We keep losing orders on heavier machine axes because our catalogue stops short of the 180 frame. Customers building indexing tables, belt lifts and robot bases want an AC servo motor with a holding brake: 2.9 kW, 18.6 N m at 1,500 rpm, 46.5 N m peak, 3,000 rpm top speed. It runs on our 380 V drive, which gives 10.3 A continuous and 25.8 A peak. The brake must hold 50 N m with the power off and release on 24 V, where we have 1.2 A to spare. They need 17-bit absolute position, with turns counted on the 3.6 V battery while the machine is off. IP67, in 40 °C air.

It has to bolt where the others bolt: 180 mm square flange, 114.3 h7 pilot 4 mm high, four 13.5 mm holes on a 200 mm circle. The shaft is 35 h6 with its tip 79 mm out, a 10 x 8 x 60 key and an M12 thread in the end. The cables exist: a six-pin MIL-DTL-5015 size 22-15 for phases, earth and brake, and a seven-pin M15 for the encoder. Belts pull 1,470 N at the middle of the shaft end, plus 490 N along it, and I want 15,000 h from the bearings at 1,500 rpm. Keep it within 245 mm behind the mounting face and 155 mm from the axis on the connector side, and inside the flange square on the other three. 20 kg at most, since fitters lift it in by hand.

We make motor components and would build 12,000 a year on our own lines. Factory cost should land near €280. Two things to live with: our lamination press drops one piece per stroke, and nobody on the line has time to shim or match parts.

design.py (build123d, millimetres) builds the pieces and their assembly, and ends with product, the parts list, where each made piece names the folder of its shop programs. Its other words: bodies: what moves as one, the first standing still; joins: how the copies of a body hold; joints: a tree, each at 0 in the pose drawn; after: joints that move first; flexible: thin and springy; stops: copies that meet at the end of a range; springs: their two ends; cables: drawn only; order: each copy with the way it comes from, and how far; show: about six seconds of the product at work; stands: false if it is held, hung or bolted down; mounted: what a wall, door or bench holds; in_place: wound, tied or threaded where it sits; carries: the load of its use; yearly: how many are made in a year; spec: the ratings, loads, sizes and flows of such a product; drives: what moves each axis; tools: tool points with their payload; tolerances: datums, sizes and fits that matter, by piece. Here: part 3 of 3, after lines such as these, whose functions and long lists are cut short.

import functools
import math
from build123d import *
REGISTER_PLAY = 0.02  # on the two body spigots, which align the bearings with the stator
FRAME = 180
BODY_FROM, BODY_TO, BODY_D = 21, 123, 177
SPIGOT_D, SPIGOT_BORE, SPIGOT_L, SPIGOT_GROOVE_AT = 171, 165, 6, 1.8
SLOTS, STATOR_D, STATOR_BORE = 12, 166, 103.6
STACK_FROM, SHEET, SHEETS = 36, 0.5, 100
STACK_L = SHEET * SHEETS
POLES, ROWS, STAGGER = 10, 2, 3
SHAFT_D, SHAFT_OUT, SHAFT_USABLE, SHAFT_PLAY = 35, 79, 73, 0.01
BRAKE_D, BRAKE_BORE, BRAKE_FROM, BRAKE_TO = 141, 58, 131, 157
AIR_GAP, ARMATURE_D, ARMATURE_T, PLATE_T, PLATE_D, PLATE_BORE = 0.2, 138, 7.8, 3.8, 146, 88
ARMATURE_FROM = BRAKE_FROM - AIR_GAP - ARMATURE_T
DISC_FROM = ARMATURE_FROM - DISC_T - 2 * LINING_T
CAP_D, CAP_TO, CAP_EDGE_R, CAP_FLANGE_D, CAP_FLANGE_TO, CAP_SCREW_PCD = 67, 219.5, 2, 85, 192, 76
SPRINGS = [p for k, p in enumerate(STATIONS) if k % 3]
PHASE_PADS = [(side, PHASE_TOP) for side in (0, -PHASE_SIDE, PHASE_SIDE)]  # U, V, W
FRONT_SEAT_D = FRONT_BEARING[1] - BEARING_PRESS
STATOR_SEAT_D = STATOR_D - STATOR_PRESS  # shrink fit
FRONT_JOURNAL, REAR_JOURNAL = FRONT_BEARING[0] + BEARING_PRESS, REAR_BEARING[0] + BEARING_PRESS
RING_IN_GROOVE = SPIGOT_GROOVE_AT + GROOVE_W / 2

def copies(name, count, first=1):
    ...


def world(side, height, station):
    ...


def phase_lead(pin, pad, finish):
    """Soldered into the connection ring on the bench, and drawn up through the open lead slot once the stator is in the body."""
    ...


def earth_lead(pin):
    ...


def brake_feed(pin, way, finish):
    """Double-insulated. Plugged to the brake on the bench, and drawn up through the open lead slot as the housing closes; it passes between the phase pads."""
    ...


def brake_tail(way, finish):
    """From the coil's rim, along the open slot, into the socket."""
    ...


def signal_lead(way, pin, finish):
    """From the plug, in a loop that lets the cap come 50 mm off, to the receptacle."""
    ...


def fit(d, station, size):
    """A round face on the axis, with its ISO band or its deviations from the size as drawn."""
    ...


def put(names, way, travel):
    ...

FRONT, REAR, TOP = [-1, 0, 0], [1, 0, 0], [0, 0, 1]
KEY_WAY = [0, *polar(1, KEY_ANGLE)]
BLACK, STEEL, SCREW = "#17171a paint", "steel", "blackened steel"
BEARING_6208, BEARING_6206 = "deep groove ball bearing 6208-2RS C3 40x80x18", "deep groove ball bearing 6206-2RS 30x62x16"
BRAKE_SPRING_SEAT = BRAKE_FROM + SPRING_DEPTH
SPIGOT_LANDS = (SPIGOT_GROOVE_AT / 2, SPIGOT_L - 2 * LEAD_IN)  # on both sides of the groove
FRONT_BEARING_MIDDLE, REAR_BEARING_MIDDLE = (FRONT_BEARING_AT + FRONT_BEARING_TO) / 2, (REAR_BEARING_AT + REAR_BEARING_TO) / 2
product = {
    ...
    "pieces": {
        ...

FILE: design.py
        "Magnet band": {"bought": "aramid banding tape in epoxy, 0.3 mm", "material": "aramid", "finish": "#c9b458 plastic", "grams": 7},
        "Brake coil": {"bought": "brake coil 24 V DC 23 W, 980 turns of 0.5 mm enamelled wire, potted in epoxy", "material": "copper", "finish": "copper", "grams": 590},
        "Brake lining": {"bought": "ground friction ring 120 x 102 x 2, resin-bonded aramid compound for holding brakes, static friction 0.40 or more", "material": "friction compound", "finish": "#5a4632 plastic", "grams": 12},
        "Front bearing inner ring": {"bought": BEARING_6208, "material": "bearing steel 100Cr6", "finish": STEEL, "grams": 115},
        "Front bearing outer ring": {"bought": BEARING_6208, "material": "bearing steel 100Cr6", "finish": STEEL, "grams": 255},
        "Rear bearing inner ring": {"bought": BEARING_6206, "material": "bearing steel 100Cr6", "finish": STEEL, "grams": 60},
        "Rear bearing outer ring": {"bought": BEARING_6206, "material": "bearing steel 100Cr6", "finish": STEEL, "grams": 140},
        "Bearing circlip": {"bought": "circlip DIN 471 40x1.75", "material": "spring steel", "finish": SCREW, "grams": 6, "flexible": True},
        "Hub circlip": {"bought": "circlip DIN 471 36x1.75", "material": "spring steel", "finish": SCREW, "grams": 5, "flexible": True},
        "Wave spring": {"bought": "wave spring washer for a 62 mm bearing, 51 x 61 x 0.5, 150 N at 2 mm", "material": "spring steel", "finish": SCREW, "grams": 3, "flexible": True},
        "Shaft seal": {"bought": "radial shaft seal DIN 3760 A 38x62x7 FKM", "material": "rubber FKM", "finish": "black rubber", "grams": 20},
        "Key": {"bought": "parallel key DIN 6885 B 10x8x60 with M3 jacking thread", "material": "steel C45", "finish": STEEL, "grams": 37},
        "Hub key": {"bought": "parallel key DIN 6885 A 10x8x20", "material": "steel C45", "finish": STEEL, "grams": 11},
        "Rotor key": {"bought": "parallel key DIN 6885 A 10x8x45", "material": "steel C45", "finish": STEEL, "grams": 27},
        "Encoder magnet": {"bought": "MAGNET 10x2.5"},  # magnetised across its diameter
        "Angle sensor": {"bought": "magnetic angle sensor chip MT6835, TSSOP-16, 3.3 V", "material": "epoxy", "finish": "black plastic", "grams": 0.1},
        "Encoder header": {"bought": "JST GH header BM07B-GHS-TBT, 7 pins, 1 A", "material": "PA6", "finish": "#e6dfc8 plastic", "grams": 0.3},
        "Encoder plug": {"bought": "JST GH keyed plug GHR-07V-S, 7 pins, 1 A", "material": "PBT-GF30", "finish": "white plastic", "grams": 0.2},
        "Lead connector": {"bought": "keyed wire-to-wire socket, 2 pins at 3 mm, 250 V 5 A", "material": "PA6", "finish": "white plastic", "grams": 0.7},
        "Lead plug": {"bought": "keyed wire-to-wire plug, 2 pins at 3 mm, 250 V 5 A", "material": "PA6", "finish": "white plastic", "grams": 0.5},
        "Power receptacle": {"bought": "box receptacle MIL-DTL-5015 22-15P, 6 pins with rear-release crimp contacts, 500 V 23 A, IP67", "material": "aluminium", "finish": BLACK, "grams": 55},
        "Signal receptacle": {"bought": "flange receptacle M15x1, 7 pins, 60 V 3 A, IP67", "material": "aluminium", "finish": BLACK, "grams": 9},
        "Power gasket": {"bought": "flange gasket for shell 22, NBR, 1 mm", "material": "rubber NBR", "finish": "black rubber", "grams": 1},
        "Signal gasket": {"bought": "flange gasket for the M15 receptacle, NBR, 0.5 mm", "material": "rubber NBR", "finish": "black rubber", "grams": 0.2},
        "Earth lug": {"bought": "crimp ring terminal M4, bent 90 degrees, 2.5 mm2, for the earth wire", "material": "copper", "finish": "tin", "grams": 1},
        "Rating label": {"bought": "self-adhesive polyester label 37 x 21", "material": "PET", "finish": "#2c2d33 plastic", "grams": 0.2},
        "Body O-ring": {"bought": "ORING 168x1.5"},
        "Bearing O-ring": {"bought": "ORING 62x1.5"},
        "Cap O-ring": {"bought": "ORING 57x1.5"},
        "Lid O-ring": {"bought": "ORING 19x1.5"},
        "Dowel": {"bought": "ISO2338 6x12"},
        "Brake dowel": {"bought": "ISO2338 4x10"},
        "Tie screw": {"bought": "ISO4762 M8x25", "finish": SCREW},
        "Lock washer": {"bought": "spring lock washer DIN 7980 8", "material": "spring steel", "finish": SCREW, "grams": 1.2},
        "Earth washer": {"bought": "serrated lock washer DIN 6798 A 4.3", "material": "spring steel", "finish": "zinc steel", "grams": 0.2},
        # The machine screws without a lock washer carry a locking patch, which their names leave out
        "Retainer screw": {"bought": "ISO7380 M3x10"},
        "Plate screw": {"bought": "ISO7380 M5x25"},
        "Brake screw": {"bought": "ISO4762 M5x20", "finish": SCREW},
        "Sealing washer": {"bought": "bonded sealing washer M5, 5.7 x 9 x 1", "material": "steel", "finish": "zinc steel", "grams": 0.4},
        "Cap screw": {"bought": "ISO4762 M3x14", "finish": SCREW},
        "Signal screw": {"bought": "ISO4762 M2.5x8", "finish": SCREW},
        "Lid screw": {"bought": "ISO7045 M2.5x10", "finish": SCREW},
        "Power screw": {"bought": "ISO7045 M3x10", "finish": SCREW},
        "Base screw": {"bought": "ISO7045 M3x8"},
        "Carrier screw": {"bought": "ISO4762 M2.5x8"},
        "Earth screw": {"bought": "ISO7045 M4x6"},
        "Board screw": {"bought": "TAPPING 2.9x9.5"},
    },
    "bodies": {
        "frame": ["Stator body-1"],
        "rotor": ["Shaft-1", "Key-1", "Rotor key-1", *copies("Rotor lamination", SHEETS), *copies("Magnet", ROWS * POLES), *copies("Balance ring", 2), "Magnet band-1", "Front bearing inner ring-1", "Rear bearing inner ring-1",
                  "Bearing circlip-1", "Brake hub-1", "Hub key-1", "Hub circlip-1", "Magnet holder-1", "Encoder magnet-1"],
        "friction disc": ["Brake disc-1", *copies("Brake lining", 2)],
        "armature": ["Armature-1"],
    },
    "joins": [
        *[[name, "Stator body-1", "press"] for name in (*copies("Stator lamination", SHEETS), *copies("Dowel", 2))],
        *[[name, "Shaft-1", "press"] for name in (*copies("Rotor lamination", SHEETS), *copies("Balance ring", 2), "Front bearing inner ring-1", "Rear bearing inner ring-1", "Key-1", "Rotor key-1", "Hub key-1")],
        *[[f"Magnet-{row * POLES + k + 1}", f"Rotor lamination-{(2 * row + 1) * SHEETS // (2 * ROWS)}", "glue"] for row in range(ROWS) for k in range(POLES)],
        *[["Magnet band-1", name, "glue"] for name in copies("Balance ring", 2)],
        *[[f"Coil-{k + 1}", f"Tooth insulator-{k + 1 + end}", "tie"] for k in range(SLOTS) for end in (0, SLOTS)],
        *[[f"Slot liner-{k + 1}", f"Coil-{k + 1}", "glue"] for k in range(SLOTS)],
        *[[f"Slot wedge-{k + 1}", f"Slot liner-{k + 1}", "glue"] for k in range(SLOTS)],
        *[[name, "Connection ring-1", "solder"] for name in copies("Coil", SLOTS)],
        *[[name, "Brake disc-1", "glue"] for name in copies("Brake lining", 2)],
        ["Shaft seal-1", "Front flange-1", "press"], ["Front bearing outer ring-1", "Front flange-1", "press"], ["Brake dowel-1", "Brake body-1", "press"],
        ["Bearing circlip-1", "Shaft-1", "snap"], ["Hub circlip-1", "Shaft-1", "snap"],
        ["Brake coil-1", "Brake body-1", "glue"], ["Lead connector-1", "Brake body-1", "glue"], ["Encoder magnet-1", "Magnet holder-1", "glue"], ["Rating label-1", "Stator body-1", "glue"],
        ["Magnet holder-1", "Shaft-1", "glue"],  # thread locker, since the shaft reverses
        ["Angle sensor-1", "Encoder board-1", "solder"], ["Encoder header-1", "Encoder board-1", "solder"],
        ["Encoder plug-1", "Encoder header-1", "press"], ["Lead plug-1", "Lead connector-1", "press"],  # each is held by its own latch, which isn't drawn
    ],
    "joints": [
        {"name": "shaft", "type": "hinge", "on": "frame", "moves": "rotor", "at": world(0, 0, FRONT_BEARING_MIDDLE), "axis": FRONT},
        {"name": "brake release", "type": "slide", "on": "frame", "moves": "armature", "at": world(0, 0, ARMATURE_FROM), "axis": REAR, "range": [0, AIR_GAP]},
        {"name": "disc float", "type": "slide", "on": "rotor", "moves": "friction disc", "at": world(0, 0, DISC_FROM), "axis": REAR, "range": [0, AIR_GAP], "after": {"brake release": AIR_GAP}},
    ],
    "stops": [
        {"joint": "brake release", "at": 0, "between": ["Armature-1", "Brake lining-2"]}, {"joint": "brake release", "at": AIR_GAP, "between": ["Armature-1", "Brake body-1"]},
        {"joint": "disc float", "at": 0, "between": ["Brake lining-1", "Brake plate-1"]}, {"joint": "disc float", "at": AIR_GAP, "between": ["Brake lining-2", "Armature-1"]},
    ],
    # Twelve springs of 125 N on two faces of 55.6 mm mean radius hold 67 N m at the linings' friction of 0.40, and still 50 at 0.30.
    # The brake coil moves "brake release". At 130 C on 21.6 V its 590 ampere-turns pull over 2000 N across 0.25, against 1500 N of the springs.
    # So hot, it releases up to a gap of 0.36. Spacers, armature and lined disc are each ground to size, which gives 0.2 within 0.05 without matching.
    "springs": [{"copy": name, "from": ["frame", world(*p, BRAKE_SPRING_SEAT)], "to": ["armature", world(*p, BRAKE_FROM - AIR_GAP)]} for name, p in zip(copies("Brake spring", len(SPRINGS)), SPRINGS)],

    # Star winding, two paths of two coils a phase, 0.41 ohm a phase. With the magnets at 75 C it gives 121 V at 1000 rpm, 20 N m at 10.3 A and 47 N m at 25.8 A.
    "drives": [
        {"joint": "shaft", "by": ["Coil-1", "Magnet-1"], "rated": 18.6, "peak": 46.5, "speed": 18000, "brake": True},
    ],
    "tools": [{"on": "Shaft-1", "at": world(0, 0, -SHAFT_OUT / 2), "payload_kg": 150}],  # the rated radial load of 1470 N, given as a mass
    # Supply rails, all from the drive's cabinet, which also holds the breaker, the stop button, the line contactor and the brake's contactor:
    #   380 V three-phase, 10.3 A rated and 25.8 A peak: power receptacle, 2 mm2 ETFE leads U, V and W, connection ring, twelve coils.
    #   Protective earth: power receptacle, 2 mm2 lead, ring terminal under its own screw and serrated washer on a bare pad of the stator body.
    #   24 V DC, 0.96 A: power receptacle, two double-insulated 0.5 mm2 leads for 600 V, keyed plug and socket under the lid, brake coil. Without it the brake closes.
    #   5 V DC, 60 mA, and 3.6 V from the battery in the encoder cable: signal receptacle, seven leads with the RS-485 pair and the screen, encoder board.
    "cables": [
        phase_lead(1, PHASE_PADS[0], "red rubber"), phase_lead(3, PHASE_PADS[1], "white rubber"), phase_lead(2, PHASE_PADS[2], "blue rubber"), earth_lead(4),
        brake_feed(0, 1, "yellow rubber"), brake_feed(5, -1, "grey rubber"), brake_tail(1, "yellow rubber"), brake_tail(-1, "grey rubber"),
        *[signal_lead(way, pin, f"{colour} rubber") for way, (pin, colour) in enumerate(((4, "red"), (5, "black"), (3, "blue"), (6, "white"), (0, "brown"), (2, "orange"), (1, "grey")))],
    ],
    "order": [
        {"group": "wound stator", "steps": [
            {"put": ["Stator lamination-1"]},
            *[put(name, REAR, 10) for name in copies("Stator lamination", SHEETS - 1, 2)],
            put(copies("Slot liner", SLOTS), REAR, 60),
            put(copies("Tooth insulator", SLOTS), FRONT, 20), put(copies("Tooth insulator", SLOTS, SLOTS + 1), REAR, 20),
            {"put": copies("Coil", SLOTS), "in_place": "wound"},
            put(copies("Slot wedge", SLOTS), REAR, 75), put("Connection ring-1", REAR, 15)]},
        {"put": ["Stator body-1"]},
        put(["@wound stator"], REAR, 110),  # on a mandrel keyed in one slot, which brings the phase leads under the lead slot
        # The shrink fit swells the body's front end, so its face and spigot seat are finished now, true to the stator's bore.
        put("Dowel-1", FRONT, 15), put("Dowel-2", REAR, 15),
        {"group": "front shield", "steps": [
            {"put": ["Front flange-1"]},
            put(["Front bearing inner ring-1", "Front bearing outer ring-1"], REAR, 30), put("Bearing retainer-1", REAR, 15), put(copies("Retainer screw", 4), REAR, 20),
            put("Body O-ring-1", REAR, 15)]},
        put(["@front shield"], FRONT, 30),
        put(copies("Lock washer", 4), FRONT, 20), put(copies("Tie screw", 4), FRONT, 40),
        {"group": "brake", "steps": [
            {"put": ["Brake body-1"]},
            put("Brake dowel-1", REAR, 15), put("Brake coil-1", FRONT, 25), put("Lead connector-1", FRONT, 25),
            put(copies("Brake spring", len(SPRINGS)), FRONT, 25), put(copies("Brake spacer", 3), FRONT, 20), put("Armature-1", FRONT, 20),
            {"group": "lined disc", "steps": [{"put": ["Brake disc-1"]}, put("Brake lining-1", FRONT, 10), put("Brake lining-2", REAR, 10)]},
            put(["@lined disc"], FRONT, 20), put("Brake plate-1", FRONT, 20), put(copies("Plate screw", 3), FRONT, 35)]},
        # The brake is centred, dowelled, bolted and plugged in its housing on the bench.
        {"group": "rear shield", "steps": [
            {"put": ["Brake housing-1"]},
            put("Bearing O-ring-1", FRONT, 60), put("Wave spring-1", FRONT, 65), put(["Rear bearing inner ring-1", "Rear bearing outer ring-1"], FRONT, 65),
            put(["@brake"], FRONT, 55), put(copies("Sealing washer", 3), REAR, 25), put(copies("Brake screw", 3), REAR, 45),
            put("Lead plug-1", TOP, 25), put("Body O-ring-2", FRONT, 15), put("Cap O-ring-1", REAR, 15)]},
        {"group": "rotor", "steps": [
            {"put": ["Shaft-1"]},
            put("Balance ring-1", REAR, 160), put("Rotor key-1", KEY_WAY, 15),
            *[put(name, REAR, 160) for name in copies("Rotor lamination", SHEETS // ROWS)], put(copies("Magnet", POLES), REAR, 30),
            *[put(name, REAR, 160) for name in copies("Rotor lamination", SHEETS // ROWS, SHEETS // ROWS + 1)], put(copies("Magnet", POLES, POLES + 1), REAR, 30),
            put("Balance ring-2", REAR, 110),
            {"put": ["Magnet band-1"], "in_place": "wound"},
            put("Hub key-1", KEY_WAY, 15), put("Brake hub-1", REAR, 80), put("Hub circlip-1", REAR, 60),
            # The shaft stands on its tip on the anvil, and a sleeve through the rear wall presses the bearing's inner ring.
            put(["@rear shield"], REAR, 85)]},  # with the brake released on 24 V, so that the disc finds its hub
        # A sleeve through the empty seal seat backs the front bearing's inner ring; the ram bears on the shaft's rear shoulder and takes the housing along.
        put(["@rotor"], REAR, 215),
        put(copies("Lock washer", 4, 5), REAR, 55), put(copies("Tie screw", 4, 5), REAR, 75),
        put("Bearing circlip-1", FRONT, 95), put("Shaft seal-1", FRONT, 90),
        put("Lid O-ring-1", TOP, 15), put("Lead lid-1", TOP, 15), put(copies("Lid screw", 4), TOP, 20),
        put("Earth lug-1", TOP, 15), put("Earth washer-1", TOP, 15), put("Earth screw-1", TOP, 20),
        put("Base gasket-1", TOP, 20), put("Connector base-1", TOP, 20), put(copies("Base screw", 4), TOP, 40),
        put("Power gasket-1", TOP, 15), put("Power receptacle-1", TOP, 25), put(copies("Power screw", 4), TOP, 35),
        put("Magnet holder-1", REAR, 20), put("Encoder magnet-1", REAR, 10),
        put("Encoder shield-1", REAR, 20), put("Encoder carrier-1", REAR, 20), put(copies("Carrier screw", 3), REAR, 30),
        {"group": "encoder", "steps": [{"put": ["Encoder board-1"]}, put("Angle sensor-1", FRONT, 10), put("Encoder header-1", REAR, 10)]},
        put(["@encoder"], REAR, 15), put(copies("Board screw", 3), REAR, 20), put("Encoder plug-1", REAR, 10),
        {"group": "cap", "steps": [{"put": ["Encoder cap-1"]}, put("Signal gasket-1", TOP, 10), put("Signal receptacle-1", TOP, 15), put(copies("Signal screw", 4), TOP, 20)]},
        put(["@cap"], REAR, 35), put(copies("Cap screw", 4), REAR, 45),
        put("Key-1", KEY_WAY, 15), put("Rating label-1", [0, -1, 0], 10),
    ],
    "show": [
        {"move": {"brake release": AIR_GAP}, "seconds": 0.3}, {"move": {"disc float": AIR_GAP / 2}, "seconds": 0.2},
        {"move": {"shaft": 90}, "seconds": 0.7}, {"move": {"shaft": 1080}, "seconds": 2.2}, {"move": {"shaft": 0}, "seconds": 2.2},
        {"move": {"disc float": 0}, "seconds": 0.2}, {"move": {"brake release": 0}, "seconds": 0.3},
    ],
    "tolerances": {
        "Front flange": {"features": [*[fit(SPIGOT_D - REGISTER_PLAY, BODY_FROM + land, "js6") for land in SPIGOT_LANDS], fit(FRONT_SEAT_D, FRONT_BEARING_MIDDLE, [-0.02, 0.01])]},  # the seat is 80 M7
        "Stator body": {"features": [fit(SPIGOT_D, BODY_FROM + RING_IN_GROOVE, "JS6"), fit(SPIGOT_D, BODY_TO - RING_IN_GROOVE, "JS6"), fit(STATOR_SEAT_D, STACK_FROM + STACK_L / 2, "H7")]},
        "Brake housing": {"features": [fit(SPIGOT_D - REGISTER_PLAY, BODY_TO - land, "js6") for land in SPIGOT_LANDS]},
        "Shaft": {"features": [fit(FRONT_JOURNAL, FRONT_BEARING_MIDDLE, [-0.008, 0.003]), fit(REAR_JOURNAL, REAR_BEARING_MIDDLE, [-0.008, 0.001])]},  # 40 k5 and 30 k5
    },
    "carries": [{"on": ["Shaft-1"], "newtons": 1470}],
    "stands": False,
    "mounted": ["Front flange-1"],
    "spec": {
        "size": [SHAFT_OUT + CAP_TO, FRAME, None],
        "grams": 17000,
        "volts": 380, "watts": 2900, "ip": 67,
        "mates": [["Front flange-1", "PCD 200"], ["Shaft-1", "M12"]],
        "loads": [{"on": "Shaft-1", "newtons": 490, "way": REAR, "at": world(0, 0, -SHAFT_OUT)}, {"joint": "shaft", "newton_metres": 46.5}],
    },
}
